A combat robotics team needs a radio-controlled, wheeled robot for the 110 kg class of an arena championship. Its weapon is a horizontal spinning disc. It must break an opponent's wheels and low armour, survive its own hits, and keep driving when it lands on its back. One robot is built for a season, by a small workshop that also repairs it between fights. The fights are indoors, on a steel floor littered with metal chips, where rubber grips at a coefficient of about 0.8. Packs must be changed from outside the closed hull.

The rules ask for a visible power lamp, arming on the closed robot, and a stop when the radio signal is lost. The disc must be locked whenever people handle the robot.

| Need | Target or limit |
|---|---|
| Quantity | 1 a year |
| Mass, ready to fight | 110 kg at most |
| Length × width × height, to fit the crate | 900 × 900 × 280 mm at most |
| Supply voltage | 80 V at most |
| Weapon tip speed | 410 km/h at most |
| Energy stored in the weapon | 60 kJ at least |
| Time to full weapon speed | 10 s at most |
| Full spin-ups on one charge | 6 at least |
| Weapon reach beyond the hull's front | 150 mm at least |
| Strike height, right way up | within 100 mm of the floor |
| Driving speed | 16 km/h at least |
| Pushing force | up to the tyres' grip |
| Sideways hit through the weapon's axis | 50 kN |
| Landing, on any one wheel | 10 kN |
| Arming time | 1 minute at most |

The designer's answer:

**What the fight asks for**

Three loads size the structure: 50 kN sideways through the disc's axis, 10 kN up on one wheel, and the shock on everything inside. With a hull of about 72 kg around the rotor, 50 kN means some 70 g. The 110 kg limit decides how much goes into the disc.

**A disc held at both ends**

The disc could overhang a single plate, which would bring it close to the floor. But 50 kN about 40 mm from a 10 mm plate makes 2 kN·m. Half of that in a strip as wide as a 68 mm spindle seat gives about 880 MPa, and aluminium yields. So the disc turns between two plates, on a dead shaft held at both ends. It lies 55 to 90 mm above the floor.

The disc is 35 mm wear steel of 450 HB, with its tooth in one piece. Two teeth would balance easily, but each would bite half as deep. Closing at 2.2 m/s at 3,500 rpm, one tooth meets 38 mm of opponent per turn and two meet 19 mm. One tooth with a 38 mm step wins, and a spiral rim and unequal windows restore the balance. A solid 465 mm plate would weigh about 47 kg. The windows and bore bring it to about 32 kg and leave 1.0 of its 1.26 kg·m².

**The spindle**

The shaft is 40 mm outside and 24 mm inside, in 42CrMo4, hardened and ground. Its seats stand 85 mm apart, centre to centre, and the disc is near the lower one, which takes 40 kN. Bending is 40 kN × 16.5 mm / 5,470 mm³ = 120 MPa. The lower seat's spigot therefore sits in a 5 mm wear-steel doubler. The upper one, with 10 kN, sits in 8 mm of 7075. An M12 bolt through the shaft ties the plates together. Two 30208 taper roller bearings, back to back, carry the hub behind lip seals.

**Spinning up, and letting go**

A 15 kW outrunner gives 40 N·m peak. Two SPZ belts, ratio 1.15 and 96% efficient, bring 44 N·m to the disc, so spin-up takes 1.0 × 366 / 44 = 8.3 s at constant torque. A chain or toothed belt would pass a hit back to the motor. V-belts tensioned to 330 N a strand pass at most 4 × 330 N × 0.053 m = 70 N·m, then slip.

The motor sits on a carriage that slides 27 mm. An M6 jack screw tightens the belts and four M12 bolts clamp the carriage. A fifth, short bolt bears on its slot's edges without a washer and gets only 15 N·m.

**Wheels that work either way up**

Tyres of 240 mm stand 20 mm below the hull and 60 mm above it. The heavy nose puts an estimated 86% of the weight on the front wheels, so rear drive alone would hardly push. Motors on the front axles don't fit: a 173 mm drive unit would reach between the nose plates, where its mount would stand 8 mm into the disc. The motors drive the rear axles, and a B-section V-belt between the twin tyres takes power forward.

At the grip limit each side needs 110 × 9.81 × 0.8 × 0.12 / 2 = 52 N·m. Each motor, through its 16:1 gearbox, gives 58 N·m rated and 77 peak; the gearbox is rated 80.

For a 10 kN landing, the front stub axle sees 10 kN × 39 mm / 2,525 mm³ = 155 MPa at its shoulder. The hollow rear axle sees about 105 MPa at its outer bearing. If only the outer tyre touches, the front axle sees about 260 MPa, and its end screw's preload adds some 70 MPa. Both are 42CrMo4, which yields at 650 MPa or more when quenched and tempered, and bears it.

With the centre of mass only about 34 mm behind the front axles, hard braking drops the nose. An HDPE skid, 8 mm off the floor, catches it after about 2.3 degrees.

**Hull, and how one robot is made**

One robot a year pays for no tooling. The 10 mm 7075 plates are laser cut, then pocketed and drilled. The 30 mm side walls are milled from plasma blanks and tab into the plates. Front and rear walls are 2 mm steel, laser cut and bent. The disc is a plasma blank, ground parallel before milling. Hub, axles, pulleys and 6061 wheel halves are turned, so their shapes stay round with drilled patterns. Battery boxes and cable guides are sintered PA12, which allows ears, pegs and notches in one piece.

Motors, gearboxes, bearings, seals, belts, packs, controllers, switches and fasteners are bought.

**Power, cables and arming**

Two 12-cell packs of 44.4 V and 8 Ah feed weapon and wheels separately, each through a fuse and a main switch. Weapon supply cables are 25 mm², drive supply cables 10 mm². The weapon controller rides on the carriage, so only its supply and signal cables flex when the belts are tightened.

A 6 mm key turns each switch through a vent, or through the belly when the robot is upside down. Lamps and aerials serve both faces. Against metal chips, the controllers are potted and the power boards lacquered, but the motors lie open: the vents above them need mesh, with openings left for the key and the precharge buttons. It isn't in the model yet. A red fork through the plates and disc windows locks the weapon.

**Assembly and service**

The bottom plate collects the lower doubler, front wall, side walls, axles, electrics and rotor. Carriage and weapon belts follow, then the top plate, rear wall, skid and wheels. Packs drop out from below behind a four-screw cover. Weapon belts are tightened with the rear wall off. Wheel belts are tightened by removing shims between the rear wheel halves.

**Check against the brief**

| Target | Verdict |
|---|---|
| Quantity | Met: no piece needs tooling |
| 110 kg | Estimated 109 kg; to be weighed, with 1 kg in hand |
| Size | Met: 775 × 800 × 240 mm |
| 80 V | Met: 50.4 V fully charged |
| 410 km/h | Met: 0.245 m × 366 rad/s = 90 m/s, or 324 km/h; unloaded on a full pack, 95 rpm/V × 50.4 V / 1.15 gives about 385 km/h |
| 60 kJ | Met: ½ × 1.0 × 366² = 67 kJ |
| 10 s | To be tested: 8.3 s, but torque fades near top speed; how much must first be worked out from the resistance of pack and motor |
| 6 spin-ups | To be tested: 44.4 V × 400 A × 8.3 s is 41 Wh, so 355 Wh gives 8, before air drag |
| 150 mm reach | Met: 171 mm |
| Strike height | Met: 55 to 90 mm |
| 16 km/h | To be tested: 18.5 km/h almost unloaded |
| Push to grip | Motors suffice; the front belt's estimated 80 N·m against 45 needed is to be tested |
| 50 kN hit | Shaft met at 120 MPa, with yield at 650 or more; its seats, the bearings and the hull joints to be tested |
| 10 kN landing | Axles met at 330 of 650 MPa; bearings, wheels and side walls to be tested |
| Lamp, signal stop, 1-minute arming | Provided; to be tested before the first fight |
| Disc lock, packs from outside | Met: the fork leaves the spoke 1 mm of play, and 44 N·m loads it with only 0.3 kN; packs leave through the bottom plate |

Some weak spots stay open. Upside down, the disc strikes 150 to 185 mm up and passes over low opponents, which the team has yet to agree to, and no skid limits the nose's dip: the top plate needs one too. The disc's rim clears the nuts below it by only 4 mm, so a bent disc will touch them. Its deflection in a hit must be worked out, and flatter nuts fitted if the gap is too small.

design.py (build123d, millimetres) builds the pieces and their assembly, and ends with product, the parts list, where each made piece names the folder of its shop programs. Its other words: bodies: what moves as one, the first standing still; joins: how the copies of a body hold; joints: a tree, each at 0 in the pose drawn; stops: copies that meet at the end of a range; couples: gears, screws, belts and cables; rolls: how it runs on the floor; cables: drawn only; order: each copy with the way it comes from, and how far; show: about six seconds of the product at work; along: threaded on before the wire is fixed; beside: lies by the product; yearly: how many are made in a year; spec: the ratings, loads, sizes and flows of such a product; drives: what moves each axis; tools: tool points with their payload. Part 1 of 3:

FILE: design.py
"""A 110 kg combat robot with a horizontal single-tooth disc.

The disc turns about the z axis, the nose points to -y, and +x is the robot's left.
"""
import math

from build123d import *


LEFT, RIGHT = 1, -1
SIDES = (LEFT, RIGHT)
UP = (Align.CENTER, Align.CENTER, Align.MIN)
DOWN = (Align.CENTER, Align.CENTER, Align.MAX)
PITCH = {3: 0.5, 4: 0.7, 5: 0.8, 6: 1, 8: 1.25, 10: 1.5, 12: 1.75, 16: 2}  # ISO metric coarse
TAP_DRILL = {3: 2.5, 4: 3.3, 5: 4.2, 6: 5, 8: 6.8, 10: 8.5, 12: 10.2, 16: 14}
CLEAR = {3: 3.4, 4: 4.5, 5: 5.5, 6: 6.6, 8: 9, 10: 11, 12: 13, 16: 17}
EDGE = 0.6  # chamfer of turned edges and lead-ins
EDGE_BREAK = 0.3  # on the cut edges of plates, walls and disc that a hand meets: milled, or brushed on the rear wall
SLIP = 0.04  # play of a register, off the shaft
PRESS = 0.02  # interference of a bearing's seat, N7 or m6


def polar(r, angle, centre=(0, 0)):
    return (centre[0] + r * math.cos(math.radians(angle)), centre[1] + r * math.sin(math.radians(angle)))


def direction(start, end):
    return math.degrees(math.atan2(end[1] - start[1], end[0] - start[0]))


def ring_of(pcd, count, start=0):
    return [polar(pcd / 2, start + 360 * k / count) for k in range(count)]


def both(points):
    """Points on the left, then their mirror images on the right."""
    return [(side * x, y) for side in SIDES for x, y in points]


def grid(xs, ys):
    return [(x, y) for x in xs for y in ys]


def corners_of(x, y):
    return grid((-x, x), (-y, y))


def moved(points, dx, dy):
    return [(x + dx, y + dy) for x, y in points]


def mirrored(boxes):
    return [box for x0, x1, y0, y1 in boxes for box in ((x0, x1, y0, y1), (-x1, -x0, y0, y1))]


def on_each_side(points, x, y):
    """The same pattern about (x, y) on the left and about (-x, y) on the right."""
    return [p for side in SIDES for p in moved(points, side * x, y)]


# Hull
PLATE_T = 10
BOTTOM_Z, TOP_Z = 20, 180
FLOOR_Z, ROOF_Z = BOTTOM_Z + PLATE_T, TOP_Z - PLATE_T
HULL_X = 305
FLANK_ANGLE, FLANK_OFFSET = 38, 72  # the slanted front edges, and their distance from the disc's axis
NOSE_R, SHOULDER_R = 65, 10
NOSE_Y = (NOSE_R - FLANK_OFFSET) / math.cos(math.radians(FLANK_ANGLE))  # centre of the nose's arc
REAR_Y, FACET_X, FACET_ANGLE = 528, 95, 10.5  # inner face of the rear wall
FACET_L = (HULL_X - FACET_X) / math.cos(math.radians(FACET_ANGLE))
WINDOW_X, WINDOW_Y, WINDOW_OFFSET, WINDOW_R = (76, 223), 230, 12, 20
SHEET_PLAY = 0.3
PLATE_POCKET_DEPTH, POCKET_R = 6, 9  # pockets in the inner faces, each by x0, x1, y0, y1
SPINE_POCKET = (-26, 26, 70, 220)  # the doublers are cut away over it
ROOF_POCKETS = [SPINE_POCKET, (-92, 92, 268, 330), (-72, 72, 456, 500), *mirrored([(24, 62, 338, 448)])]
FLOOR_POCKETS = [SPINE_POCKET, (-60, 60, 322, 504)]


def flank_y(x, offset, angle=FLANK_ANGLE):
    return (x * math.sin(math.radians(angle)) - offset) / math.cos(math.radians(angle))


def on_facet(along, inward):
    """A point by its distances along the left rear facet and in from it."""
    return polar(inward, -90 - FACET_ANGLE, polar(along, -FACET_ANGLE, (FACET_X, REAR_Y)))


# Doublers and front wall
UPPER_DOUBLER_T, LOWER_DOUBLER_T = 8, 5
UPPER_DOUBLER_Z, LOWER_DOUBLER_Z = ROOF_Z - UPPER_DOUBLER_T, FLOOR_Z + LOWER_DOUBLER_T  # their inner faces
DOUBLER_ANGLE, DOUBLER_WINDOW_Y = 40.5, 224  # the bottom plate's windows end there too
FRONT_WALL_Y, FRONT_WALL_T, FRONT_WALL_R, FRONT_FLANGE_Y = 256, 2, 3, 227
BELT_GATE_W, BELT_GATE_Z, BELT_GATE_R = 160, (102, 146), 8
BULKHEAD_Y = 239
FLANK_SCREWS = both([polar(42, FLANK_ANGLE - 90, polar(103 + 80 * k, FLANK_ANGLE)) for k in range(3)])
SPINE_X = 40
SPINE_SCREWS = both([(SPINE_X, BULKHEAD_Y - 50 * k) for k in (1, 2, 3)])
BULKHEAD_SCREWS = both(grid((SPINE_X, 137, 192), [BULKHEAD_Y]))
BULKHEAD_BOLTS = both(grid((102, 244), [BULKHEAD_Y]))  # bare ties beside the front wall, drawn up to 10 N m only
WELD_NUT = dict(across_flats=14, height=6.5, pilot=10.5, pilot_h=0.8)  # DIN 929 M8, under the front wall's upper flange

# Skid: the nose slides on it when the robot brakes, and it shields the head of the spindle's bolt
SKID_D, SKID_SOLE_D, SKID_T, SKID_RIM_T, SKID_BORE = 120, 84, 12, 2, 26
SKID_RECESS, SKID_SCREWS, SKID_CBORE = (15, 5), ring_of(72, 3), (13, 6)  # diameters and depths; the recesses take the heads of the seat's screws
SKID_SLEEVE, SKID_WASHER = (9, 6.5, SKID_T - SKID_CBORE[1]), (12, 6.4, 1.6)  # outside, bore, length: the sleeves keep the screws' preload off the plastic

# Side walls
WALL_T = 30
WALL_X = HULL_X - WALL_T  # inner face
INNER_X = WALL_X - 0.5  # ends of the doublers and the front wall
WALL_NOSE_Y, WALL_NOSE_R, WALL_BROW_Y, WALL_END_Y = 151, 65, 165, 488
FRONT_TAB, FRONT_TAB_T, REAR_TAB, TAB_PLAY = (203, 295), 16, (344, 460), 0.3
STUD_Y = (180, 318, 474)
STUD_DEPTH, STUD_L, STUD_PROUD = 26, 45, 12
TIE_BOLT_L = 177  # cut from 180, so that it doesn't bottom in its dome nut
STUDS = both(grid([WALL_X + WALL_T / 2], STUD_Y))
WALL_POCKET_DEPTH = 27
WALL_OUTER_POCKETS = [(194, 258, 40, 160), (122, 166, 44, 76)]  # y0, y1, z0, z1
WALL_INNER_POCKETS = [(266, 305, 40, 160), (331, 358, 40, 160), (280, 345, 68, 132), (366, 460, 40, 74)]

# Rear wall, hatches and vents
SKIN_T, SKIN_R, SKIN_CORNER_R = 2, 3, 10
LIP_ALONG, LIP_W, RELIEF_W, RELIEF_DEPTH = (22, 186), 24, 2, 8
LIP_SCREWS_ALONG, LIP_SCREW_IN = (34, 178), 12
LIP_SCREWS = both([on_facet(along, LIP_SCREW_IN) for along in LIP_SCREWS_ALONG])
HATCH = [(108, 451), (193, 451), (213, 467), on_facet(122, LIP_W + 0.5), on_facet(24, LIP_W + 0.5), (90, 466)]
HATCH_SCREWS = grid((101, 202), [468])
HATCH_SLEEVE = (11, 8.5, SKIN_T)  # outside, bore, length: under each head, it keeps the preload off the plastic
HATCH_OPENING = [(112, 455), (191, 455), (191, 482), (117, 495)]  # a window for the aerial and the lamp, through the smoked hatch
VENT_X, VENT_COLUMNS, VENT_ROWS, VENT_AF = (133.5, 236.5), 37, 35, (16, 18)

# Disc
DISC_Z, DISC_T = 55, 35
RIM_R, TOOTH_X = 237, -12
RIM_CENTRES = [(-6, -8), (-12, -15), (-15, 12)]  # the spiral rim is three tangent arcs, from the tooth's tip round to its root
TOOTH_Y = RIM_CENTRES[0][1] - RIM_R
DISC_WINDOWS = [  # inner radius; centre and radius of the outer arc; angles of the ends
    (88, (0, -4), 184, (-42, 54)),
    (98, (-7, 12), 184, (142, 223)),  # its rear end brings the centre of mass onto the axis
]
DISC_WINDOW_R = 15
TOOTH_ROOT_R = 5  # the cutter's corner
REGISTER_D, REGISTER_PLAY, REGISTER_EDGE = 110, 0.08, 1
HUB_PCD, HUB_SCREW_ANGLE = 148, 4
DISC_CBORE_D, DISC_CBORE_DEPTH = 17, 11  # the screws come from below
HUB_SCREWS = ring_of(HUB_PCD, 8, HUB_SCREW_ANGLE)
TRIM_R, TRIM_D = 205, 12  # blind holes in the underside balance the rotor to 0.01 of its axis
TRIM_HOLE, TRIM_DEPTH = polar(TRIM_R, 217), 4  # balances the outline as drawn; more are drilled as the knife edges ask

# Weapon lock: a fork that drops through the windows of both plates and the disc, astride the disc's rear spoke
LOCK_Y, LOCK_T, LOCK_PLAY = 92, 8, 1  # its front face when fitted
SPOKE_ANGLE = DISC_WINDOWS[1][3][0] - DISC_WINDOWS[0][3][1]
LOCK_INNER_X = (LOCK_Y + LOCK_T) * math.tan(math.radians(SPOKE_ANGLE / 2)) + LOCK_PLAY  # bears on the spoke
LOCK_OUTER_X = (LOCK_Y * math.cos(math.radians(FLANK_ANGLE)) + WINDOW_OFFSET) / math.sin(math.radians(FLANK_ANGLE)) - LOCK_PLAY  # bears on the windows' slanted edges
LOCK_SHOULDER_W, LOCK_HAND_GAP, LOCK_GRIP_H, LOCK_R = 18, 32, 28, 4
LOCK_CLIP_D, LOCK_CLIP_L, LOCK_CLIP_GRIP, LOCK_CLIP_HOLE = 4, 78, 20, 4.5  # R-clip DIN 11024
LOCK_CLIP_AT = [(side * (LOCK_OUTER_X - 9), UPPER_DOUBLER_Z - 4) for side in SIDES]  # x, z: in either leg, the clip reaches under the upper doubler
LOCK_LIES_Y, LOCK_CLIP_LIES_Y = 260, 380

# Weapon spindle: two taper roller bearings 30208, back to back, and two lip seals
B30208, ROLLERS_30208 = (40, 80, 19.75, 18, 16), (13.856, 11.992, -131.026, 144.387, 9.4, 17)  # catalogue sizes: bore, outside, widths; race and rollers
CONE_D, CUP_D, TAPER_T, CONE_W = B30208[:4]
SEAL_D, SEAL_W = 50, 8
SEAT_D, SEAT_H, SEAT_NOSE_H, SEAT_SOCKET = 68, 19, 10, 16
SPIGOT_D, SPIGOT_H = 28, 4.5
SEAT_SCREWS, SEAT_THREAD = ring_of(52, 6, 30), 14
LOWER_CONE_Z, UPPER_CONE_Z = LOWER_DOUBLER_Z + SEAT_H + SEAT_NOSE_H, UPPER_DOUBLER_Z - SEAT_H - SEAT_NOSE_H  # their backs
SHAFT_L, SHAFT_BORE, SHAFT_FIT = 100, 24, 0.02  # journals g6
SHIM_D, SHIM_T = 50, 1  # DIN 988, chosen in steps of 0.05 for an end float of 0 to 0.05 with the tie bolt tight
SPACER_D, SPACER_L = 48, UPPER_CONE_Z - LOWER_CONE_Z - 2 * CONE_W - SHIM_T
FLANGE_D, FLANGE_T = 172, 15
BARREL_D, HUB_SHOULDER_D, NUT_PITCH = 90, 72, 2
PULLEY_Z, PULLEY_H = DISC_Z + DISC_T + FLANGE_T, 35
NUT_Z, NUT_D, NUT_H = PULLEY_Z + PULLEY_H, 106, 12  # right-hand: it carries no drive, and runs tighter when a hit stops the disc
NUT_HOLES, NUT_HOLE_D, NUT_HOLE_DEPTH = ring_of(98, 4), 4, 5  # for a pin spanner
NUT_SET_SCREW, NUT_SET_SCREW_ANGLE = (5, 8), 135  # thread and length
HUB_RELIEF_D, HUB_RELIEF_W = 87, 4
DRIVE_PINS, PIN_D, PIN_L, PIN_SEAT, PIN_PLAY = ring_of(110, 3, 26.5), 6, 14, 8, 0.2  # shut in between hub and pulley
PIN_HOLE_DEPTH = PIN_L - PIN_SEAT + 0.5

# Weapon belts: section SPZ
BELT_Z = (118, 130)
SPZ_W, SPZ_H, SPZ_GROOVE, GROOVE_ANGLE = 9.7, 8, 11, 38
DISC_PULLEY_D, MOTOR_PULLEY_D, SPZ_PITCH_LINE = 126, 110, 2
WEAPON_RATIO = (DISC_PULLEY_D - 2 * SPZ_PITCH_LINE) / (MOTOR_PULLEY_D - 2 * SPZ_PITCH_LINE)
MOTOR_PULLEY_Z, MOTOR_PULLEY_H = 110, 28
PULLEY_HOLES, PULLEY_HOLE_D = ring_of(57, 6, 30), 20

# Carriage: a jack screw draws it back until the belts are tight, and four M12 tie bolts then clamp it at 80 N m.
# The short fifth bolt bears on the edges of its slot without a washer, and is drawn up to 15 N m only.
MOTOR_Y, OBLONG_W = 389, 30
STRAND_PULL = 330  # N, in each of the four strands
TRAVEL = (-22, 5)  # the slots run on behind the bolts, under the washers
OBLONG_RELIEF = 1  # in the roof, the oblong runs on this deep, so that the top bearing's inner ring turns freely at the rear stop
CARRIAGE_BOLTS = both([(78, 369), (91, 512)])
CLAMP_BOLT = (0, 429)
SLEEVE_D, SLEEVE_EDGE = 21, 0.3
EAR_R = SLEEVE_D / 2
SHOE_W, SHOE_T, SHOE_R = 24, 3, 8  # bridges the bottom plate's slots under the sleeves
MOTOR_PLATE_Z, MOTOR_PLATE_T, MOTOR_PLATE_R = 94, 10, 52
MOTOR_PLATE_WINDOW = (148, 38, 477)  # width, length, y
BEARING_PLATE_T, BEARING_PLATE_R, BEARING_LIP_D = 15, 35, 36
BEARING_PLATE_Z = ROOF_Z - BEARING_PLATE_T
BEARING_PLATE_WINDOWS = [(40, 62, (50, 418)), (40, 62, (-50, 418))]
JACK_POST_W, JACK_POST_T, JACK_POST_TOP = 30, 15, ROOF_Z + PLATE_POCKET_DEPTH - 0.5  # it also backs the rear wall's middle
JACK_POST_Y = REAR_Y - 1 - JACK_POST_T  # its front face
JACK_POST_SCREWS, JACK_POST_THREAD = both([(8, JACK_POST_Y + JACK_POST_T / 2)]), 13
JACK_POCKET = (-JACK_POST_W / 2 - POCKET_R - 1, JACK_POST_W / 2 + POCKET_R + 1, JACK_POST_Y - 0.1, REAR_Y + 2 * POCKET_R)  # the post's top leans on its front wall
JACK_D, JACK_L, JACK_CBORE, JACK_Z = 6, 60, (16, 7), BEARING_PLATE_Z + BEARING_PLATE_T / 2  # turned from behind, with the rear wall off
JACK_HEAD_Y = JACK_POST_Y + JACK_POST_T - JACK_CBORE[1]
JACK_NUT_Y = JACK_POST_Y - 0.2  # the nut keeps the screw in the post and turns with it
NOTCH_W, NOTCH_R = JACK_POST_W + 6, 3  # both plates pass round the post, and the upper one round the nut too
MOTOR_NOTCH_Y, BEARING_NOTCH_Y = (JACK_POST_Y - TRAVEL[1] - room for room in (1, 8))
JACK_THREAD, JACK_WINDOW = 20, (20, 30)  # the screw's thread in the bearing plate, and the room for its tip
CBORE_M5 = (10, 6)

# Motors: brushless outrunners, by can diameter, length, pilot, screws and shaft
WEAPON_MOTOR = dict(d=130, length=60, pilot=(40, 3), screws=ring_of(80, 4, 45), thread=8, core=25, shaft=20, shaft_l=75.5, outlet=(64, 90))
DRIVE_MOTOR = dict(d=63, length=74, pilot=(22, 2), screws=ring_of(44, 4), thread=4, core=10, shaft=10, shaft_l=32, outlet=(44, 180))
MOTOR_BASE_T = 10
KEY_6 = dict(b=6, length=25, shaft=3.5, hub=2.8)  # DIN 6885 A
KEY_3 = dict(b=3, length=16, shaft=1.8, hub=1.4)
WEAPON_KEY_AT, DRIVE_KEY_AT, GEARBOX_KEY_AT = 30, 23, 20.5  # from the mounting faces
CLIP_20 = dict(t=1.2, lug=4, b=2.6, hole=2, wide=4, groove=19, gap=3.6, slot=1.3)  # DIN 471
CLIP_40 = dict(t=1.75, lug=6, b=4.4, hole=2.5, wide=5, groove=37.5, gap=5.6, slot=1.85)
B6004, B6006 = (20, 42, 12), (30, 55, 13)  # ball bearings, by bore, outside and width

# Wheels
TYRE_D, TYRE_W, TYRE_EDGE_R, RIM_D, BOND = 240, 25, 3, 120, 0.1
AXLE_Z, FRONT_Y, WHEELBASE = TYRE_D / 2, 155, 250
REAR_AXLE_Y = FRONT_Y + WHEELBASE
WHEEL_IN_X, WHEEL_OUT_X = 322, 400
HALF_W = (WHEEL_OUT_X - WHEEL_IN_X) / 2
WHEEL_MID_X = WHEEL_IN_X + HALF_W
B_W, B_H = 17, 11  # V-belt section B
B_GROOVE_W, B_GROOVE, B_GROOVE_ANGLE = 16.5, 15, 34  # groove B of ISO 4183 for datum diameters up to 190
DISH_D, FRONT_DISH, REAR_DISH = 100, 13, 21
FRONT_WHEEL_SCREWS, REAR_WHEEL_SCREWS = ring_of(73, 6, 30), ring_of(56, 4)
WHEEL_CBORE_D, FRONT_CBORE_DEPTH, REAR_CBORE_DEPTH = 10.5, 6.5, 8.5  # the rear screws end inside the axle's flange even with both shims out
BELT_SHIM_D, BELT_SHIM_T = 90, 1  # two lie between the rear halves; each one taken out tightens the belt by 0.6%
RIM_HOLES, RIM_HOLE_D, RIM_HOLE_DEPTH = ring_of(92, 8, 14), 6, 20
WHEEL_BORE_D, WHEEL_PILOT_D, WHEEL_PILOT_H = 50, 60, 4

# Front axles
AXLE_FLANGE_D, AXLE_FLANGE_T, AXLE_COLLAR_D, AXLE_END_GAP, AXLE_THREAD = 76, 15, 38, 0.5, 32
AXLE_SCREWS = ring_of(62, 4)
AXLE_PLATE_W, AXLE_PLATE_R, AXLE_PLATE_T = 64, 10, 6
END_WASHER_D, END_WASHER_T, END_WASHER_STEP = 48, 4, 1
OUTER_BEARING_X = WHEEL_OUT_X - FRONT_DISH - B6006[2]
WHEEL_SPACER_D, WHEEL_SPACER_L = 38, OUTER_BEARING_X - WHEEL_IN_X - B6006[2]  # it carries the axle screw's preload, at 120 N m

# Rear axles and drive units. Each axle runs in two greased taper roller bearings 32908, back to back, behind a lip seal
B32908, ROLLERS_32908 = (40, 62, 15, 15, 12), (10.917, 9.95, -138.4, 147.7, 5, 27)  # catalogue sizes
REAR_AXLE_D, REAR_SEAT_D, REAR_TAPER_T = B32908[:3]
HOUSING_D, HOUSING_L, HOUSING_FLANGE_D, HOUSING_FLANGE_T = 72, 57, 98, 10
HOUSING_SHOULDER_D, HOUSING_SHOULDER = 56, (26, 34)  # the cups bear on its two faces
HOUSING_SCREWS = ring_of(86, 4, 45)
REAR_AXLE_X, REAR_AXLE_HOLLOW_X, REAR_AXLE_HOLLOW_D = 279, 312, 30
REAR_FLANGE_D, REAR_FLANGE_T, REAR_COLLAR_D, REAR_SEAL_W = 70, 10, 48, 7
INNER_CUP_X, OUTER_CUP_X = (WALL_X + z for z in HOUSING_SHOULDER)
AXLE_SHIM_X = INNER_CUP_X - REAR_TAPER_T - SHIM_T  # between the circlip and the inner cone, chosen for an end float of 0 to 0.05
GEARBOX_D, GEARBOX_L, GEARBOX_FRONT_W, GEARBOX_FLANGE_T, GEARBOX_RATIO = 70, 83, 76, 12, 16
GEARBOX_PILOT_H, GEARBOX_REAR_PILOT_D, GEARBOX_SHAFT_D, GEARBOX_SHAFT_L = 3, 56, 20, 36
GEARBOX_SCREWS = ring_of(76, 4, 45)
MOUNT_T, MOUNT_W, MOUNT_BELOW, MOUNT_R, MOUNT_THREAD, CBORE_M4 = 16, 88, 38, 8, 12.5, (8, 8)
MOUNT_X = WALL_X - GEARBOX_L - MOUNT_T  # the motor's face
MOUNT_SCREW_Y = 35
STRUT_ABOVE, STRUT_THREAD, STRUT_D, STRUT_L = 12, 9, 10, 50  # braces the switch bracket from the mount's rear edge
STRUT_X, STRUT_Y, STRUT_Z = MOUNT_X + MOUNT_T / 2, REAR_AXLE_Y + MOUNT_W / 2, AXLE_Z + STRUT_ABOVE
MOUNT_SCREWS = both(grid([MOUNT_X + MOUNT_T / 2], (REAR_AXLE_Y - MOUNT_SCREW_Y, REAR_AXLE_Y + MOUNT_SCREW_Y)))

# Batteries and electrics
VOLTS = 44.4
PACK, PACK_X, PACK_Y = (168, 60, 106), 170, 297  # each pack is unplugged, drawn out below by its loops, and charged outside the robot
PACKS = both([(PACK_X, PACK_Y)])
BOX_WALL, BOX_R, BOX_EAR_R, BOX_EAR_H, FOAM_T, FOAM_GAP = 3, 10, 6, 72, 6, 4  # foam on all six sides takes up the pack's tolerance and swelling
BOX_CAVITY = [size + 2 * FOAM_GAP for size in PACK[:2]]
BOX = [size + 2 * BOX_WALL for size in BOX_CAVITY]
PACK_Z = BOTTOM_Z + FOAM_GAP
BOX_TOP_Z = PACK_Z + PACK[2] + FOAM_GAP + BOX_WALL
BOX_SKIRT, SKIRT_PLAY = PLATE_T - 0.5, 0.5  # the box's walls line the opening in the bottom plate
BOX_SCREWS = corners_of(98, 20)
SIDE_FOAM, SIDE_FOAM_X, SIDE_FOAM_Z = (40, 86), 52, 83
LOOP_X, LOOP_D, LOOP_HOLE_D, LOOP_REACH, LOOP_Z, LOOP_T = 46, 30, 22, 18, 27, 2  # two finger loops behind the pack
PACK_PLUG, PACK_PLUG_Z, PLUG_NOSE, PLUG_KEY = (18, 35, 36), 49, (14, 12, 32), 5  # each by width, length and height; one cut corner keys the nose
PLUG_LATCH_T, PLUG_BARB = 1.2, 0.5  # a sprung tongue under the nose
POLE_PITCH, POLE_D = 15, 10  # two bores hold the contacts that are crimped on the cables
PLUS_Z, MINUS_Z = (PACK_PLUG_Z + way * POLE_PITCH / 2 for way in (1, -1))
PLUG_BAYS, PLUG_BAY_R = [(128, 66), (72, 88)], 6  # room for fingers at the loops, and to draw the plug back: width, and reach from the pack's middle
COVER_T, COVER_R, COVER_SCREWS = 3, 2, both([(40, -44), (48, 76)])
COVER_PANELS = [(194, -45, 37), (150, 0, 82), (92, 0, 94), (96, -50, 0)]  # width, from y, to y: it keeps clear of the bolts' washers
SADDLE_AT, SADDLE_W, SADDLE_WALL, SADDLE_L, SADDLE_FOOT, GUIDE_FOOT_T = (108, 437), 11, 3, 12, 14, 8  # holds a cable off the weapon motor on each side
POST_W, POST_FOOT_Y, POST_Y, POST_SCREWS = 40, 262, (284, 296), both([(12, 274)])  # carries three cables over the belts
POST_EYE_Y, POST_EYE_Z, POST_EYE_WALL = (290, 326), (149, 162), 5
DRIVE_ESC, DRIVE_ESC_X, DRIVE_ESC_Y, DRIVE_ESC_SOCKET_Y = (150, 74, 29), 179.5, 320, 351  # all controllers are potted, and bolted to their plates with thermal paste
DRIVE_ESC_ROWS, DRIVE_ESC_PITCH = (291, 327), 69.5
DRIVE_ESC_HOLES = grid((-DRIVE_ESC_PITCH, DRIVE_ESC_PITCH), [y - DRIVE_ESC_Y for y in DRIVE_ESC_ROWS])
DRIVE_ESC_SCREWS = both(moved(DRIVE_ESC_HOLES, DRIVE_ESC_X, DRIVE_ESC_Y))
PEG_D, PEG_H, PEGS = 5, 12, moved(DRIVE_ESC_HOLES[::3], DRIVE_ESC_X - PACK_X, DRIVE_ESC_Y - PACK_Y)  # on the box: they hold the controller in line with its screws
SPARE_HOLES, SPARE_HOLE_D = both(grid([DRIVE_ESC_X], DRIVE_ESC_ROWS)), 4.5
WEAPON_ESC, WEAPON_ESC_Y, WEAPON_ESC_HOLES = (140, 54, 19), 479, corners_of(62, 19)
ESC_SOCKET_H, ESC_THREAD = 6, 13
FUSE, FUSE_AT, FUSE_EARS, FUSE_EAR_T, FUSE_STUD_X, BOOT_D, BOOT_H = (80, 30, 20), (225, 410), [(0, -21), (0, 21)], 8, 30, 14, 14
BUTTON_AT, KEY_VENT = grid((VENT_X[0] - VENT_COLUMNS / 2, VENT_X[0] + VENT_COLUMNS / 2), [REAR_AXLE_Y + VENT_ROWS])  # each under a vent
SWITCH, SWITCH_X, SWITCH_Y = (46, 36, 26), KEY_VENT[0], KEY_VENT[1] + 4  # its spindle passes behind the drive motor, and a 6 mm key reaches it through the vent or the belly
SWITCH_SCREWS, SWITCH_THREAD, SWITCH_STUDS, SWITCH_STUD_L = both([(15, -10)]), 9, both([(14, 8)]), 11
SPINDLE_D, SPINDLE_NECK_D, SPINDLE_HEAD_L, SPINDLE_TOP_Z, KEY_HOLE_D = 12, 8, 12, ROOF_Z - 2, 13
KEY_AF, KEY_PLAY, KEY_PILOT_D, KEY_DEPTH, KEY_CHIP_ROOM = 6, 0.1, 6.2, 8, 2  # the hexagon key, and the broached sockets for it
SPINDLE_Z, SPINDLE_SHANK_L = FLOOR_Z + SWITCH[2] - KEY_DEPTH, KEY_DEPTH + 2  # its hexagon shank stands in the switch's rotor
SPINDLE_COLLAR_D, SPINDLE_END_PLAY = 16, 0.5  # under the bracket's deck, the collar keeps the spindle in when the robot is upside down
TAP_LUG_T, TAP_D, TAP_Y = 2, 10, (12, 32)  # a small fuse on each stud guards the thin lead from its start
BRACKET_T, BRACKET_R, BRACKET_X, BRACKET_Z = 3, 4, (106, 174), ROOF_Z - 3
BRACKET_WEB_Y, BRACKET_FOOT_Y, BRACKET_DECK_Y = STRUT_Y + STRUT_L + BRACKET_T, 473, 430
BRACKET_TAB_X, BRACKET_TAB_Z = 192, (108, 144)
BRACKET_SCREWS = grid((120, 160), [481])
PANEL_D, PANEL_PITCH = 12, 0.75  # thread of the buttons, lamps and aerials
LAMP_AT, BELLY_LAMP_AT = (126, 474), (188, 472)  # one under each hatch, and one on each side for the robot upside down
AERIAL, AERIAL_AT, BELLY_AERIAL_AT = (20, 10), (160, 471), (128, 410)  # diameter and height; one in the left hatch's window, one under the belly
BOARD, BOARD_X, BOARD_Y, BOARD_HOLES, BOARD_HOLE_D, STANDOFF_H = (60, 48, 1.6), 232, 464, corners_of(26, 20), 3.2, 8  # lacquered against metal chips
BOARD_CORNER_R, JST_PITCH = 2, {"XH": 2.5, "PH": 2, "ZH": 1.5}
PLUG_SERIES = {"supply": "XH", "button": "XH", "lamp": "PH", "receiver": "ZH"}  # the supply has four poles, the others two: each lead fits its own socket only
BOARD_PLUGS = {"supply": (-12, -18), "button": (-12, 18), "lamp": (0, 18), "receiver": (12, -18)}
RECEIVER, RECEIVER_AT, RECEIVER_EARS, RECEIVER_EAR_T = (36, 26, 12), (254, 362), [(0, -17), (0, 17)], 2
BOX_BOLTS = on_each_side(BOX_SCREWS, PACK_X, PACK_Y)
COVER_BOLTS = on_each_side(COVER_SCREWS, PACK_X, PACK_Y)
GUIDE_SCREWS = POST_SCREWS + both([(SADDLE_AT[0] + SADDLE_FOOT, SADDLE_AT[1])])
FUSE_SCREWS = on_each_side(FUSE_EARS, *FUSE_AT)
SWITCHES = both([(SWITCH_X, SWITCH_Y)])
SWITCH_BOLTS, TERMINALS = (on_each_side(points, SWITCH_X, SWITCH_Y) for points in (SWITCH_SCREWS, SWITCH_STUDS))
BELLY_LAMPS = both([BELLY_LAMP_AT])
BRACKET_BOLTS = both(BRACKET_SCREWS)
STANDOFFS = on_each_side(BOARD_HOLES, BOARD_X, BOARD_Y)
RECEIVER_SCREWS = moved(RECEIVER_EARS, *RECEIVER_AT)
TIE_BOLTS = [(0, 0), *BULKHEAD_BOLTS]
WASHER_T = 2.5


# Features that several pieces share


def through(points, d):
    """Holes right through the piece, along z."""
    with Locations(*points):
        Cylinder(d / 2, 600, mode=Mode.SUBTRACT)


def sunk(points, d, depth, face):
    """Flat-bottomed holes into a face, whose normal points out of the piece."""
    with Locations(face), Locations(*points):
        Cylinder(d / 2, depth, align=DOWN, mode=Mode.SUBTRACT)


def core_depth(d, depth):
    return depth + 1.75 * PITCH[d]


def tapped(points, d, depth, face):
    """Blind threads, and the drilled holes below them."""
    sunk(points, d, depth, face)
    sunk(points, TAP_DRILL[d], core_depth(d, depth), face)


def level(z):
    return Plane.XY.offset(z)


def underside(z):
    return Plane((0, 0, z), x_dir=(1, 0, 0), z_dir=(0, 0, -1))


def half_section(outside, bores=(), edge=EDGE):
    """Half section of a turned piece from its steps (diameter, from z, to z), with every outer corner chamfered."""
    with BuildSketch(Plane.XZ) as section:
        for steps, mode in ((outside, Mode.ADD), (bores, Mode.SUBTRACT)):
            for d, start, end in steps:
                with Locations((0, start)):
                    Rectangle(d / 2, end - start, align=Align.MIN, mode=mode)
        face = section.face()
        metal = lambda v: sum(face.is_inside((v.X + dx, v.Y + dy, 0)) for dx, dy in corners_of(0.01, 0.01))
        chamfer([v for v in section.vertices() if v.X > 0 and metal(v) == 1], edge)
    return section.sketch


def groove_half_width(width, depth, angle=GROOVE_ANGLE):
    return width / 2 - depth * math.tan(math.radians(angle / 2))


def vee(d, width, depth, middles, angle=GROOVE_ANGLE):
    """Sections of V-grooves or V-belts under a rim of diameter d."""
    low = groove_half_width(width, depth, angle)
    with BuildSketch(Plane.XZ) as section:
        with Locations(*[(d / 2, z) for z in middles]):
            Polygon((0, -width / 2), (0, width / 2), (-depth, low), (-depth, -low), align=None)
    return section.sketch


def keyway(bore, key):
    """A hub's keyway, toward +x."""
    Box(bore / 2 + key["hub"], key["b"], 600, align=(Align.MIN, Align.CENTER, Align.CENTER), mode=Mode.SUBTRACT)


def key_seat(d, key, z):
    """The room of a key in a shaft, toward +x."""
    with BuildSketch(Plane.YZ.offset(d / 2 - key["shaft"])) as seat:
        with Locations((0, z)):
            SlotOverall(key["length"], key["b"], rotation=90)
    return extrude(seat.sketch, amount=key["b"], mode=Mode.SUBTRACT)


def rounded(points, r):
    with BuildSketch() as shape:
        Polygon(*points, align=None)
        fillet(shape.vertices(), r)
    return shape.face() if shape.face().normal_at().Z > 0 else -shape.face()


def pockets(boxes):
    with BuildSketch() as shapes:
        for x0, x1, y0, y1 in boxes:
            with Locations((x0, y0)):
                RectangleRounded(x1 - x0, y1 - y0, POCKET_R, align=Align.MIN)
    return shapes.sketch


def nose_windows(rear_y):
    inner, outer = WINDOW_X
    left = [(inner, flank_y(inner, WINDOW_OFFSET)), (outer, flank_y(outer, WINDOW_OFFSET)), (outer, rear_y), (inner, rear_y)]
    return [rounded([(side * x, y) for x, y in left], WINDOW_R) for side in SIDES]


def slots(points, width, travel=TRAVEL):
    """Slots for what moves from the points with the carriage."""
    with Locations(*moved(points, 0, sum(travel) / 2)):
        SlotCenterToCenter(travel[1] - travel[0], width, rotation=90, mode=Mode.SUBTRACT)


# Hull


def hull_outline(window_y):
    """What the top and bottom plates share: outline, windows, and the slots for tabs and carriage bolts."""
    start, end = LIP_ALONG[0] - 1, LIP_ALONG[1] + 1
    notch = SKIN_R + SHEET_PLAY  # clears the bends of the rear wall's lips
    rear_corner = on_facet(FACET_L + SHEET_PLAY * math.tan(math.radians(FACET_ANGLE)), SHEET_PLAY)
    left = [(HULL_X, flank_y(HULL_X, FLANK_OFFSET)),
            (HULL_X, REAR_TAB[0] - TAB_PLAY), (WALL_X - TAB_PLAY, REAR_TAB[0] - TAB_PLAY), (WALL_X - TAB_PLAY, REAR_TAB[1] + TAB_PLAY), (HULL_X, REAR_TAB[1] + TAB_PLAY),
            rear_corner, on_facet(end, SHEET_PLAY), on_facet(end, notch), on_facet(start, notch), on_facet(start, SHEET_PLAY), (FACET_X, REAR_Y - SHEET_PLAY)]
    with BuildSketch() as outline:
        Polygon((0, flank_y(0, FLANK_OFFSET)), *left, *[(-x, y) for x, y in reversed(left)], align=None)
        front = outline.vertices().sort_by(Axis.Y)
        fillet(front[0], NOSE_R)
        fillet([v for v in outline.vertices() if abs(v.Y - front[1].Y) < 0.01], SHOULDER_R)
        add(nose_windows(window_y), mode=Mode.SUBTRACT)
        with Locations(*both([(WALL_X + FRONT_TAB_T / 2, sum(FRONT_TAB) / 2)])):
            Rectangle(FRONT_TAB_T + 2 * TAB_PLAY, FRONT_TAB[1] - FRONT_TAB[0] + 2 * TAB_PLAY, mode=Mode.SUBTRACT)
        slots(CARRIAGE_BOLTS, CLEAR[12])
    return outline.sketch


def nose_holes():
    through(TIE_BOLTS[1:] + FLANK_SCREWS, CLEAR[12])
    through(SEAT_SCREWS + SPINE_SCREWS + BULKHEAD_SCREWS, CLEAR[8])


def oblong_relief():
    with BuildSketch() as relief:
        with Locations((0, MOTOR_Y + TRAVEL[1] / 2)):
            SlotCenterToCenter(TRAVEL[1], OBLONG_W, rotation=90)
    return relief.sketch


def make_top_plate():
    small = [p for x, _ in both(grid(VENT_X, [0])) for p in moved(grid((-VENT_COLUMNS / 2, VENT_COLUMNS / 2), (-VENT_ROWS, 0, VENT_ROWS)), x, REAR_AXLE_Y)]
    large = both(grid(VENT_X, (REAR_AXLE_Y - VENT_ROWS / 2, REAR_AXLE_Y + VENT_ROWS / 2)))
    with BuildPart() as plate:
        with BuildSketch():
            add(hull_outline(WINDOW_Y))
            slots([CLAMP_BOLT], CLEAR[12])
            slots([(0, MOTOR_Y)], OBLONG_W, (TRAVEL[0], 0))
            for places, across_flats in zip((small, large), VENT_AF):
                with Locations(*places):
                    RegularPolygon(across_flats / 2, 6, major_radius=False, rotation=30, mode=Mode.SUBTRACT)
            add([rounded([(side * x, y) for x, y in HATCH_OPENING], 6) for side in SIDES], mode=Mode.SUBTRACT)
        extrude(amount=PLATE_T)
        extrude(pockets([*ROOF_POCKETS, JACK_POCKET]), amount=PLATE_POCKET_DEPTH, mode=Mode.SUBTRACT)
        extrude(oblong_relief(), amount=OBLONG_RELIEF, mode=Mode.SUBTRACT)
        nose_holes()
        through([TIE_BOLTS[0], *STUDS], CLEAR[12])
        through(MOUNT_SCREWS, CLEAR[8])
        through(LIP_SCREWS + both(HATCH_SCREWS), 8)  # tapped M8
        through(DRIVE_ESC_SCREWS, CLEAR[5])
        through(SPARE_HOLES, SPARE_HOLE_D)
    return plate.part


def make_bottom_plate():
    with BuildPart() as plate:
        with BuildSketch():
            add(hull_outline(DOUBLER_WINDOW_Y))
            with Locations(*PACKS):  # openings for the packs
                RectangleRounded(*[size + 2 * SKIRT_PLAY for size in BOX], BOX_R + SKIRT_PLAY, mode=Mode.SUBTRACT)
                for bay in PLUG_BAYS:
                    RectangleRounded(*bay, PLUG_BAY_R, align=(Align.CENTER, Align.MIN), mode=Mode.SUBTRACT)
        extrude(amount=PLATE_T)
        extrude(Pos(0, 0, PLATE_T) * pockets(FLOOR_POCKETS), amount=-PLATE_POCKET_DEPTH, mode=Mode.SUBTRACT)
        nose_holes()
        through([TIE_BOLTS[0], *STUDS], CLEAR[12])
        through(LIP_SCREWS, 8)  # tapped M8
        through(SWITCHES, KEY_HOLE_D)
        through([*BELLY_LAMPS, BELLY_AERIAL_AT], PANEL_D + SHEET_PLAY)
        through(BRACKET_BOLTS + JACK_POST_SCREWS, CLEAR[6])
        through(SWITCH_BOLTS, CLEAR[4])
        through(SKID_SCREWS, 6)  # tapped M6
        through(BOX_BOLTS + COVER_BOLTS + FUSE_SCREWS + GUIDE_SCREWS, 5)  # tapped M5
        through(STANDOFFS + RECEIVER_SCREWS, 3)  # tapped M3
    return plate.part


def make_doubler(thickness):
    edge_y = lambda x: NOSE_Y + flank_y(x, NOSE_R, DOUBLER_ANGLE)
    rear = FRONT_WALL_Y + FRONT_WALL_T
    with BuildPart() as doubler:
        with BuildSketch() as outline:
            Polygon((0, edge_y(0)), (INNER_X, edge_y(INNER_X)), (INNER_X, rear), (-INNER_X, rear), (-INNER_X, edge_y(INNER_X)), align=None)
            fillet(outline.vertices().sort_by(Axis.Y)[0], NOSE_R)
            add(nose_windows(DOUBLER_WINDOW_Y), mode=Mode.SUBTRACT)
            add(pockets([SPINE_POCKET]), mode=Mode.SUBTRACT)
        extrude(amount=thickness)
        nose_holes()
        through([(0, 0)], SPIGOT_D)  # H7, locates the shaft seat
    return doubler.part


def make_upper_doubler():
    return make_doubler(UPPER_DOUBLER_T)


def make_lower_doubler():
    return make_doubler(LOWER_DOUBLER_T)


def side_wall_outline():
    """Seen from the left: x is the robot's y, and y its z."""
    centre = (WALL_NOSE_Y, FLOOR_Z + WALL_NOSE_R)
    brow = (WALL_BROW_Y, ROOF_Z)
    tangent = direction(centre, brow) + math.degrees(math.acos(WALL_NOSE_R / math.dist(centre, brow)))
    with BuildSketch() as outline:
        with BuildLine():
            nose = CenterArc(centre, WALL_NOSE_R, tangent, 270 - tangent)
            Polyline(nose @ 1, (WALL_END_Y, FLOOR_Z), (WALL_END_Y, ROOF_Z), brow, nose @ 0)
        make_face()
        for start, end in (FRONT_TAB, REAR_TAB):
            with Locations((start, BOTTOM_Z)):
                Rectangle(end - start, TOP_Z - BOTTOM_Z, align=Align.MIN)
    return outline.sketch


def make_left_side_wall():
    """z runs outward from the inner face."""
    with BuildPart() as wall:
        extrude(side_wall_outline(), amount=WALL_T)
        with Locations(*[(FRONT_TAB[0], z, FRONT_TAB_T) for z in (BOTTOM_Z, ROOF_Z)]):
            Box(FRONT_TAB[1] - FRONT_TAB[0], PLATE_T, WALL_T, align=Align.MIN, mode=Mode.SUBTRACT)
        extrude(pockets(WALL_INNER_POCKETS), amount=WALL_POCKET_DEPTH, mode=Mode.SUBTRACT)
        extrude(Pos(0, 0, WALL_T) * pockets(WALL_OUTER_POCKETS), amount=-WALL_POCKET_DEPTH, mode=Mode.SUBTRACT)
        for y, bore, screws, thread in ((FRONT_Y, B6006[0], AXLE_SCREWS, 8), (REAR_AXLE_Y, HOUSING_D, HOUSING_SCREWS, 6)):
            through([(y, AXLE_Z)], bore)  # H7
            through(moved(screws, y, AXLE_Z), CLEAR[thread])
            with Locations((y, AXLE_Z, WALL_T)):
                Cone(bore / 2, bore / 2 + EDGE, EDGE, align=DOWN, mode=Mode.SUBTRACT)
        for z, out in ((FLOOR_Z, -1), (ROOF_Z, 1)):
            tapped(grid(STUD_Y, [0]), 12, STUD_DEPTH, Plane((0, z, WALL_T / 2), x_dir=(1, 0, 0), z_dir=(0, out, 0)))
    return wall.part


def make_right_side_wall():
    with BuildPart() as wall:
        add(mirror(make_left_side_wall(), Plane.XY, mode=Mode.PRIVATE))
    return wall.part


def channel(web, tips, bottom, top, t, r):
    """Section of a sheet bent to a C. web: its outer face; tips: the ends of the lower and upper flange, at lower x."""
    with BuildSketch() as section:
        Polygon((tips[0], bottom), (web, bottom), (web, top), (tips[1], top), (tips[1], top - t), (web - t, top - t), (web - t, bottom + t), (tips[0], bottom + t), align=None)
        fillet(section.vertices().group_by(Axis.X)[-2], r)
        fillet(section.vertices().group_by(Axis.X)[-1], r + t)
    return section.sketch


def make_front_wall():
    with BuildPart() as wall:
        section = channel(FRONT_WALL_Y + FRONT_WALL_T, (FRONT_FLANGE_Y, FRONT_FLANGE_Y), LOWER_DOUBLER_Z, UPPER_DOUBLER_Z, FRONT_WALL_T, FRONT_WALL_R)
        extrude(Plane.YZ * section, amount=INNER_X, both=True)
        with BuildSketch(Plane.XZ.offset(-FRONT_WALL_Y)):
            with Locations((0, sum(BELT_GATE_Z) / 2)):
                RectangleRounded(BELT_GATE_W, BELT_GATE_Z[1] - BELT_GATE_Z[0], BELT_GATE_R)
        extrude(amount=-FRONT_WALL_T, mode=Mode.SUBTRACT)
        through(BULKHEAD_BOLTS, CLEAR[12])
        through(BULKHEAD_SCREWS, CLEAR[8])
        sunk(BULKHEAD_SCREWS, WELD_NUT["pilot"], FRONT_WALL_T, level(UPPER_DOUBLER_Z))
    return wall.part


def make_rear_wall():
    facet = Plane((FACET_X, REAR_Y, 0), x_dir=(*polar(1, -FACET_ANGLE), 0), z_dir=(*polar(1, -90 - FACET_ANGLE), 0))  # x along, y up, z inward
    outer_corner = (FACET_X + SKIN_T * math.tan(math.radians(FACET_ANGLE / 2)), REAR_Y + SKIN_T)
    with BuildPart() as wall:
        with BuildSketch(level(BOTTOM_Z)) as plan:
            Polygon((0, REAR_Y), (FACET_X, REAR_Y), on_facet(FACET_L, 0), on_facet(FACET_L, -SKIN_T), outer_corner, (0, REAR_Y + SKIN_T), align=None)
            for corner, r in (((FACET_X, REAR_Y), SKIN_R), (outer_corner, SKIN_R + SKIN_T)):
                fillet(plan.vertices().sort_by_distance((*corner, 0))[0], r)
        extrude(amount=TOP_Z - BOTTOM_Z)
        fillet(wall.edges().filter_by(lambda e: abs(e.length - SKIN_T) < 0.01 and e.center().X > HULL_X - 1), SKIN_CORNER_R)
        with BuildSketch(facet):
            with Locations(*grid((LIP_ALONG[0] - RELIEF_W / 2, LIP_ALONG[1] + RELIEF_W / 2), (BOTTOM_Z, TOP_Z))):
                SlotOverall(2 * RELIEF_DEPTH, RELIEF_W, rotation=90)
            with Locations(*grid([sum(LIP_ALONG) / 2], (BOTTOM_Z, TOP_Z))):
                Rectangle(LIP_ALONG[1] - LIP_ALONG[0], 2 * SKIN_R)
        extrude(amount=-SKIN_T, mode=Mode.SUBTRACT)
        across = Plane((*on_facet(LIP_ALONG[0], 0), 0), x_dir=-facet.z_dir, z_dir=facet.x_dir)
        extrude(across * channel(SKIN_T, (-LIP_W, -LIP_W), BOTTOM_Z - SKIN_T, TOP_Z + SKIN_T, SKIN_T, SKIN_R), amount=LIP_ALONG[1] - LIP_ALONG[0])
        mirror(about=Plane.YZ)
        through(LIP_SCREWS, CLEAR[8])
    return wall.part


def make_hatch():
    with BuildPart() as hatch:
        extrude(rounded(HATCH, 6), amount=SKIN_T)
        through(HATCH_SCREWS, HATCH_SLEEVE[0] + SHEET_PLAY)
    return hatch.part


def make_nose_skid():
    """z = 0 slides on the floor."""
    with BuildPart() as skid:
        with BuildSketch(Plane.XZ):
            Polygon((SKID_BORE / 2, 0), (SKID_SOLE_D / 2, 0), (SKID_D / 2, SKID_T - SKID_RIM_T), (SKID_D / 2, SKID_T), (SKID_BORE / 2, SKID_T), align=None)
        revolve(axis=Axis.Z)
        sunk(SEAT_SCREWS, *SKID_RECESS, level(SKID_T))
        through(SKID_SCREWS, SKID_SLEEVE[0] + SHEET_PLAY)
        sunk(SKID_SCREWS, *SKID_CBORE, level(SKID_CBORE[1]))
    return skid.part


# Weapon


def disc_window(inner, centre, outer, angles):
    with BuildSketch() as window:
        with Locations(centre):
            Circle(outer)
        Circle(inner, mode=Mode.SUBTRACT)
        Polygon((0, 0), *[polar(2 * RIM_R, a) for a in (angles[0], sum(angles) / 2, angles[1])], align=None, mode=Mode.INTERSECT)
        fillet([v for v in window.vertices() if min(abs(v.Y), abs(v.Y - centre[1])) > 0.01], DISC_WINDOW_R)
    return window.sketch


def make_disc():
    first, second, third = RIM_CENTRES
    radii = [RIM_R, RIM_R + math.dist(first, second), RIM_R + math.dist(first, second) - math.dist(second, third)]
    at_tooth = lambda centre, r: math.degrees(math.acos((TOOTH_X - centre[0]) / r))
    angles = [-at_tooth(first, radii[0]), direction(second, first), direction(second, third), 360 - at_tooth(third, radii[2])]
    with BuildPart() as disc:
        with BuildSketch():
            with BuildLine():
                rim = [CenterArc(centre, r, start, end - start) for centre, r, start, end in zip(RIM_CENTRES, radii, angles, angles[1:])]
                Line(rim[-1] @ 1, rim[0] @ 0)
            make_face()
            fillet(vertices().sort_by_distance(rim[-1] @ 1)[0], TOOTH_ROOT_R)
            for window in DISC_WINDOWS:
                add(disc_window(*window), mode=Mode.SUBTRACT)
        extrude(amount=DISC_T)
        through([(0, 0)], REGISTER_D)  # milled in one set-up with the windows
        with Locations((0, 0, DISC_T)):
            Cone(REGISTER_D / 2, REGISTER_D / 2 + REGISTER_EDGE, REGISTER_EDGE, align=DOWN, mode=Mode.SUBTRACT)
        through(HUB_SCREWS, CLEAR[10])
        sunk(HUB_SCREWS, DISC_CBORE_D, DISC_CBORE_DEPTH, level(DISC_CBORE_DEPTH))
        sunk([TRIM_HOLE], TRIM_D, TRIM_DEPTH, level(TRIM_DEPTH))
    return disc.part

def make_weapon_lock():
    """Seen from the front as fitted: y is the robot's z. The shoulders stand on the top plate."""
    shoulder, grip = LOCK_OUTER_X + LOCK_SHOULDER_W, TOP_Z + LOCK_HAND_GAP
    left = [(LOCK_INNER_X, grip), (LOCK_INNER_X, BOTTOM_Z), (LOCK_OUTER_X, BOTTOM_Z), (LOCK_OUTER_X, TOP_Z), (shoulder, TOP_Z), (shoulder, grip + LOCK_GRIP_H)]
    with BuildPart() as lock:
        with BuildSketch() as outline:
            Polygon(*left, *[(-x, y) for x, y in reversed(left)], align=None)
            roots = [v for v in outline.vertices() if abs(v.Y - TOP_Z) < 0.01 and abs(v.X) < shoulder - 1]
            fillet([v for v in outline.vertices() if v not in roots], LOCK_R)
        extrude(amount=LOCK_T)
        through(LOCK_CLIP_AT, LOCK_CLIP_HOLE)
    return lock.part


def make_weapon_hub():
    """z = 0 is the underside of the disc."""
    flange, nut = DISC_T + FLANGE_T, NUT_Z - DISC_Z
    top = nut + NUT_H
    lower, upper = LOWER_CONE_Z + TAPER_T - DISC_Z, UPPER_CONE_Z - TAPER_T - DISC_Z
    with BuildPart() as hub:
        revolve(half_section([(REGISTER_D - REGISTER_PLAY, 0, DISC_T), (FLANGE_D, DISC_T, flange), (BARREL_D - SLIP, flange, top)],  # M90 x 2 at the top
                             [(CUP_D - PRESS, 0, lower), (HUB_SHOULDER_D, lower, upper), (CUP_D - PRESS, upper, top)]), Axis.Z)
        with BuildSketch(Plane.XZ):
            with Locations((HUB_RELIEF_D / 2, nut - HUB_RELIEF_W)):
                Rectangle(BARREL_D, HUB_RELIEF_W, align=Align.MIN)
        revolve(axis=Axis.Z, mode=Mode.SUBTRACT)
        through(HUB_SCREWS, 10)  # tapped M10
        sunk(DRIVE_PINS, PIN_D, PIN_SEAT, level(flange))  # H7
        sunk(DRIVE_PINS, PIN_D - 0.2, PIN_SEAT + 1.5, level(flange))
    return hub.part


def make_disc_pulley():
    with BuildPart() as pulley:
        revolve(half_section([(DISC_PULLEY_D, 0, PULLEY_H)], [(BARREL_D, 0, PULLEY_H)]), Axis.Z)
        revolve(vee(DISC_PULLEY_D, SPZ_W, SPZ_GROOVE, [z - PULLEY_Z for z in BELT_Z]), Axis.Z, mode=Mode.SUBTRACT)
        sunk(DRIVE_PINS, PIN_D + PIN_PLAY, PIN_HOLE_DEPTH, level(PIN_HOLE_DEPTH))
    return pulley.part


def set_screw_face():
    return Plane((*polar(NUT_D / 2, NUT_SET_SCREW_ANGLE), NUT_H / 2), x_dir=(0, 0, 1), z_dir=(*polar(1, NUT_SET_SCREW_ANGLE), 0))


def make_ring_nut():
    with BuildPart() as nut:
        revolve(half_section([(NUT_D, 0, NUT_H)], [(BARREL_D, 0, NUT_H)]), Axis.Z)  # M90 x 2
        sunk(NUT_HOLES, NUT_HOLE_D, NUT_HOLE_DEPTH, level(NUT_H))
        sunk([(0, 0)], NUT_SET_SCREW[0], NUT_H, set_screw_face())  # tapped M5
    return nut.part


def make_weapon_shaft():
    with BuildPart() as shaft:
        revolve(half_section([(CONE_D - SHAFT_FIT, 0, SHAFT_L)], [(SHAFT_BORE, 0, SHAFT_L)], 1), Axis.Z)
    return shaft.part


def make_shaft_seat():
    """z = 0 bears on the doubler; the nose carries the seal's lip and backs the bearing's cone."""
    top = SEAT_H + SEAT_NOSE_H
    with BuildPart() as seat:
        revolve(half_section([(SPIGOT_D - SLIP, -SPIGOT_H, 0), (SEAT_D, 0, SEAT_H), (SEAL_D, SEAT_H, top)],
                             [(CLEAR[12], -SPIGOT_H, top), (CONE_D, top - SEAT_SOCKET, top)]), Axis.Z)
        tapped(SEAT_SCREWS, 8, SEAT_THREAD, underside(0))
    return seat.part


def make_tube(outside, bore, length, edge=EDGE):
    with BuildPart() as tube:
        revolve(half_section([(outside, 0, length)], [(bore, 0, length)], edge), Axis.Z)
    return tube.part


def make_cone_spacer():
    return make_tube(SPACER_D, CONE_D + 0.2, SPACER_L)


def make_motor_pulley():
    with BuildPart() as pulley:
        revolve(half_section([(MOTOR_PULLEY_D, 0, MOTOR_PULLEY_H)], [(WEAPON_MOTOR["shaft"], 0, MOTOR_PULLEY_H)]), Axis.Z)
        revolve(vee(MOTOR_PULLEY_D, SPZ_W, SPZ_GROOVE, [z - MOTOR_PULLEY_Z for z in BELT_Z]), Axis.Z, mode=Mode.SUBTRACT)
        through(PULLEY_HOLES, PULLEY_HOLE_D)
        keyway(WEAPON_MOTOR["shaft"], KEY_6)
    return pulley.part


def carriage_outline(front_r, notch_y):
    """A plate that spans the four bolts and the motor's axis."""
    (front_x, front_y), (rear_x, rear_y) = CARRIAGE_BOLTS[:2]
    left = [(front_r / 2, MOTOR_Y - front_r), (front_x + EAR_R, front_y - EAR_R), (rear_x + EAR_R + 1, rear_y + EAR_R)]
    if MOTOR_Y - front_r > front_y - EAR_R - 5:
        left = left[1:]
    with BuildSketch() as outline:
        add(rounded([*left, *[(-x, y) for x, y in reversed(left)]], EAR_R))
        with Locations((0, notch_y)):
            RectangleRounded(NOTCH_W, NOTCH_W, NOTCH_R, align=(Align.CENTER, Align.MIN), mode=Mode.SUBTRACT)
    return outline.sketch


def make_motor_plate():
    with BuildPart() as plate:
        with BuildSketch():
            add(carriage_outline(MOTOR_PLATE_R, MOTOR_NOTCH_Y))
            with Locations((0, MOTOR_PLATE_WINDOW[2])):
                RectangleRounded(*MOTOR_PLATE_WINDOW[:2], POCKET_R, mode=Mode.SUBTRACT)
        extrude(amount=MOTOR_PLATE_T)
        through(CARRIAGE_BOLTS, CLEAR[12])
        through([(0, MOTOR_Y)], WEAPON_MOTOR["pilot"][0])  # H7
        through(moved(WEAPON_MOTOR["screws"], 0, MOTOR_Y), CLEAR[8])
    return plate.part


def make_bearing_plate():
    with BuildPart() as plate:
        with BuildSketch():
            add(carriage_outline(BEARING_PLATE_R, BEARING_NOTCH_Y))
            for width, length, centre in BEARING_PLATE_WINDOWS:
                with Locations(centre):
                    RectangleRounded(width, length, POCKET_R, mode=Mode.SUBTRACT)
            with Locations((0, BEARING_NOTCH_Y - JACK_THREAD)):
                RectangleRounded(*JACK_WINDOW, NOTCH_R, align=(Align.CENTER, Align.MAX), mode=Mode.SUBTRACT)
        extrude(amount=BEARING_PLATE_T)
        sunk([(0, 0)], JACK_D, JACK_THREAD, Plane((0, BEARING_NOTCH_Y, JACK_Z - BEARING_PLATE_Z), z_dir=(0, 1, 0)))  # tapped M6
        through(CARRIAGE_BOLTS, CLEAR[12])
        through([CLAMP_BOLT], 12)  # tapped M12
        through([(0, MOTOR_Y)], BEARING_LIP_D)
        sunk([(0, MOTOR_Y)], B6004[1] - PRESS, B6004[2], level(BEARING_PLATE_T))
        with Locations((0, MOTOR_Y, BEARING_PLATE_T)):
            Cone(B6004[1] / 2, B6004[1] / 2 + EDGE, EDGE, align=DOWN, mode=Mode.SUBTRACT)
        through(moved(WEAPON_ESC_HOLES, 0, WEAPON_ESC_Y), CLEAR[5])
        sunk(moved(WEAPON_ESC_HOLES, 0, WEAPON_ESC_Y), *CBORE_M5, level(BEARING_PLATE_T))
    return plate.part


def make_lower_sleeve():
    return make_tube(SLEEVE_D, CLEAR[12], MOTOR_PLATE_Z - FLOOR_Z - SHOE_T, SLEEVE_EDGE)


def make_upper_sleeve():
    return make_tube(SLEEVE_D, CLEAR[12], BEARING_PLATE_Z - MOTOR_PLATE_Z - MOTOR_PLATE_T, SLEEVE_EDGE)


def make_slot_shoe():
    """The left one; it is turned over for the right."""
    (front_x, front_y), (rear_x, rear_y) = bolts = CARRIAGE_BOLTS[:2]
    half, front, rear = SHOE_W / 2, front_y - EAR_R, rear_y + EAR_R
    with BuildPart() as shoe:
        extrude(rounded([(front_x - half, front), (front_x + half, front), (rear_x + half, rear), (rear_x - half, rear)], SHOE_R), amount=SHOE_T)
        through(bolts, CLEAR[12])
    return shoe.part


def make_jack_post():
    with BuildPart() as post:
        with Locations((0, JACK_POST_Y, FLOOR_Z)):
            Box(JACK_POST_W, JACK_POST_T, JACK_POST_TOP - FLOOR_Z, align=(Align.CENTER, Align.MIN, Align.MIN))
        back = Plane((0, JACK_POST_Y + JACK_POST_T, JACK_Z), z_dir=(0, 1, 0))
        sunk([(0, 0)], CLEAR[JACK_D], JACK_POST_T, back)
        sunk([(0, 0)], *JACK_CBORE, back)
        tapped([(x, -y) for x, y in JACK_POST_SCREWS], 6, JACK_POST_THREAD, underside(FLOOR_Z))
    return post.part


# Wheels: each is two halves that meet in the belt's groove. z = 0 is the wheel's middle.


def wheel_half(outside, bores, joint_face=0):
    with BuildPart() as half:
        revolve(half_section([(RIM_D, joint_face, HALF_W), *outside], bores), Axis.Z)
        revolve(vee(RIM_D, B_GROOVE_W, B_GROOVE, [0], B_GROOVE_ANGLE), Axis.Z, mode=Mode.SUBTRACT)
    return half.part


def make_front_inner_half():
    seat = HALF_W - B6006[2]
    with BuildPart() as half:
        add(wheel_half([(WHEEL_PILOT_D - SLIP, -WHEEL_PILOT_H, 0)], [(WHEEL_BORE_D, -WHEEL_PILOT_H, seat), (B6006[1] - PRESS, seat, HALF_W)]))
        through(FRONT_WHEEL_SCREWS, CLEAR[6])
        sunk(FRONT_WHEEL_SCREWS, WHEEL_CBORE_D, FRONT_CBORE_DEPTH, level(HALF_W))
        sunk(RIM_HOLES, RIM_HOLE_D, RIM_HOLE_DEPTH, level(HALF_W))
    return half.part


def make_front_outer_half():
    floor = HALF_W - FRONT_DISH
    with BuildPart() as half:
        add(wheel_half([], [(WHEEL_PILOT_D, 0, WHEEL_PILOT_H + 0.5), (WHEEL_BORE_D, 0, floor), (B6006[1] - PRESS, floor - B6006[2], floor), (DISH_D, floor, HALF_W)]))
        through(FRONT_WHEEL_SCREWS, 6)  # tapped M6
    return half.part


def make_rear_half():
    floor = HALF_W - REAR_DISH
    with BuildPart() as half:
        add(wheel_half([], [(REAR_AXLE_D, 0, floor), (DISH_D, floor, HALF_W)], BELT_SHIM_T))
        through(REAR_WHEEL_SCREWS, CLEAR[6])
        sunk(REAR_WHEEL_SCREWS, WHEEL_CBORE_D, REAR_CBORE_DEPTH, level(floor))
    return half.part


def make_belt_shim():
    with BuildPart() as shim:
        Cylinder(BELT_SHIM_D / 2, BELT_SHIM_T, align=UP)
        through([(0, 0)], REAR_AXLE_D + 2 * SHEET_PLAY)
        through(REAR_WHEEL_SCREWS, CLEAR[6])
    return shim.part


def make_tyre():
    with BuildPart() as tyre:
        Cylinder(TYRE_D / 2, TYRE_W, align=UP)
        fillet(tyre.edges().filter_by(GeomType.CIRCLE), TYRE_EDGE_R)
        through([(0, 0)], RIM_D + BOND)
    return tyre.part


def make_stub_axle():
    """z = 0 bears on the side wall's outer face."""
    start, shoulder, end = AXLE_END_GAP - WALL_T, WHEEL_IN_X - HULL_X, OUTER_BEARING_X + B6006[2] - AXLE_END_GAP - HULL_X
    with BuildPart() as axle:
        revolve(half_section([(B6006[0] - SLIP, start, 0), (AXLE_FLANGE_D, 0, AXLE_FLANGE_T), (AXLE_COLLAR_D, AXLE_FLANGE_T, shoulder), (B6006[0] - SHAFT_FIT, shoulder, end)],
                             [(TAP_DRILL[16], start, end)]), Axis.Z)
        for face in (underside(start), level(end)):
            sunk([(0, 0)], 16, AXLE_THREAD, face)  # tapped M16
        through(AXLE_SCREWS, 8)  # tapped M8
    return axle.part


def make_axle_plate():
    with BuildPart() as plate:
        with BuildSketch():
            RectangleRounded(AXLE_PLATE_W, AXLE_PLATE_W, AXLE_PLATE_R, rotation=45)
        extrude(amount=AXLE_PLATE_T)
        through([(0, 0)], CLEAR[16])
        through(AXLE_SCREWS, CLEAR[8])
    return plate.part


def make_wheel_spacer():
    return make_tube(WHEEL_SPACER_D, B6006[0] + 0.2, WHEEL_SPACER_L)
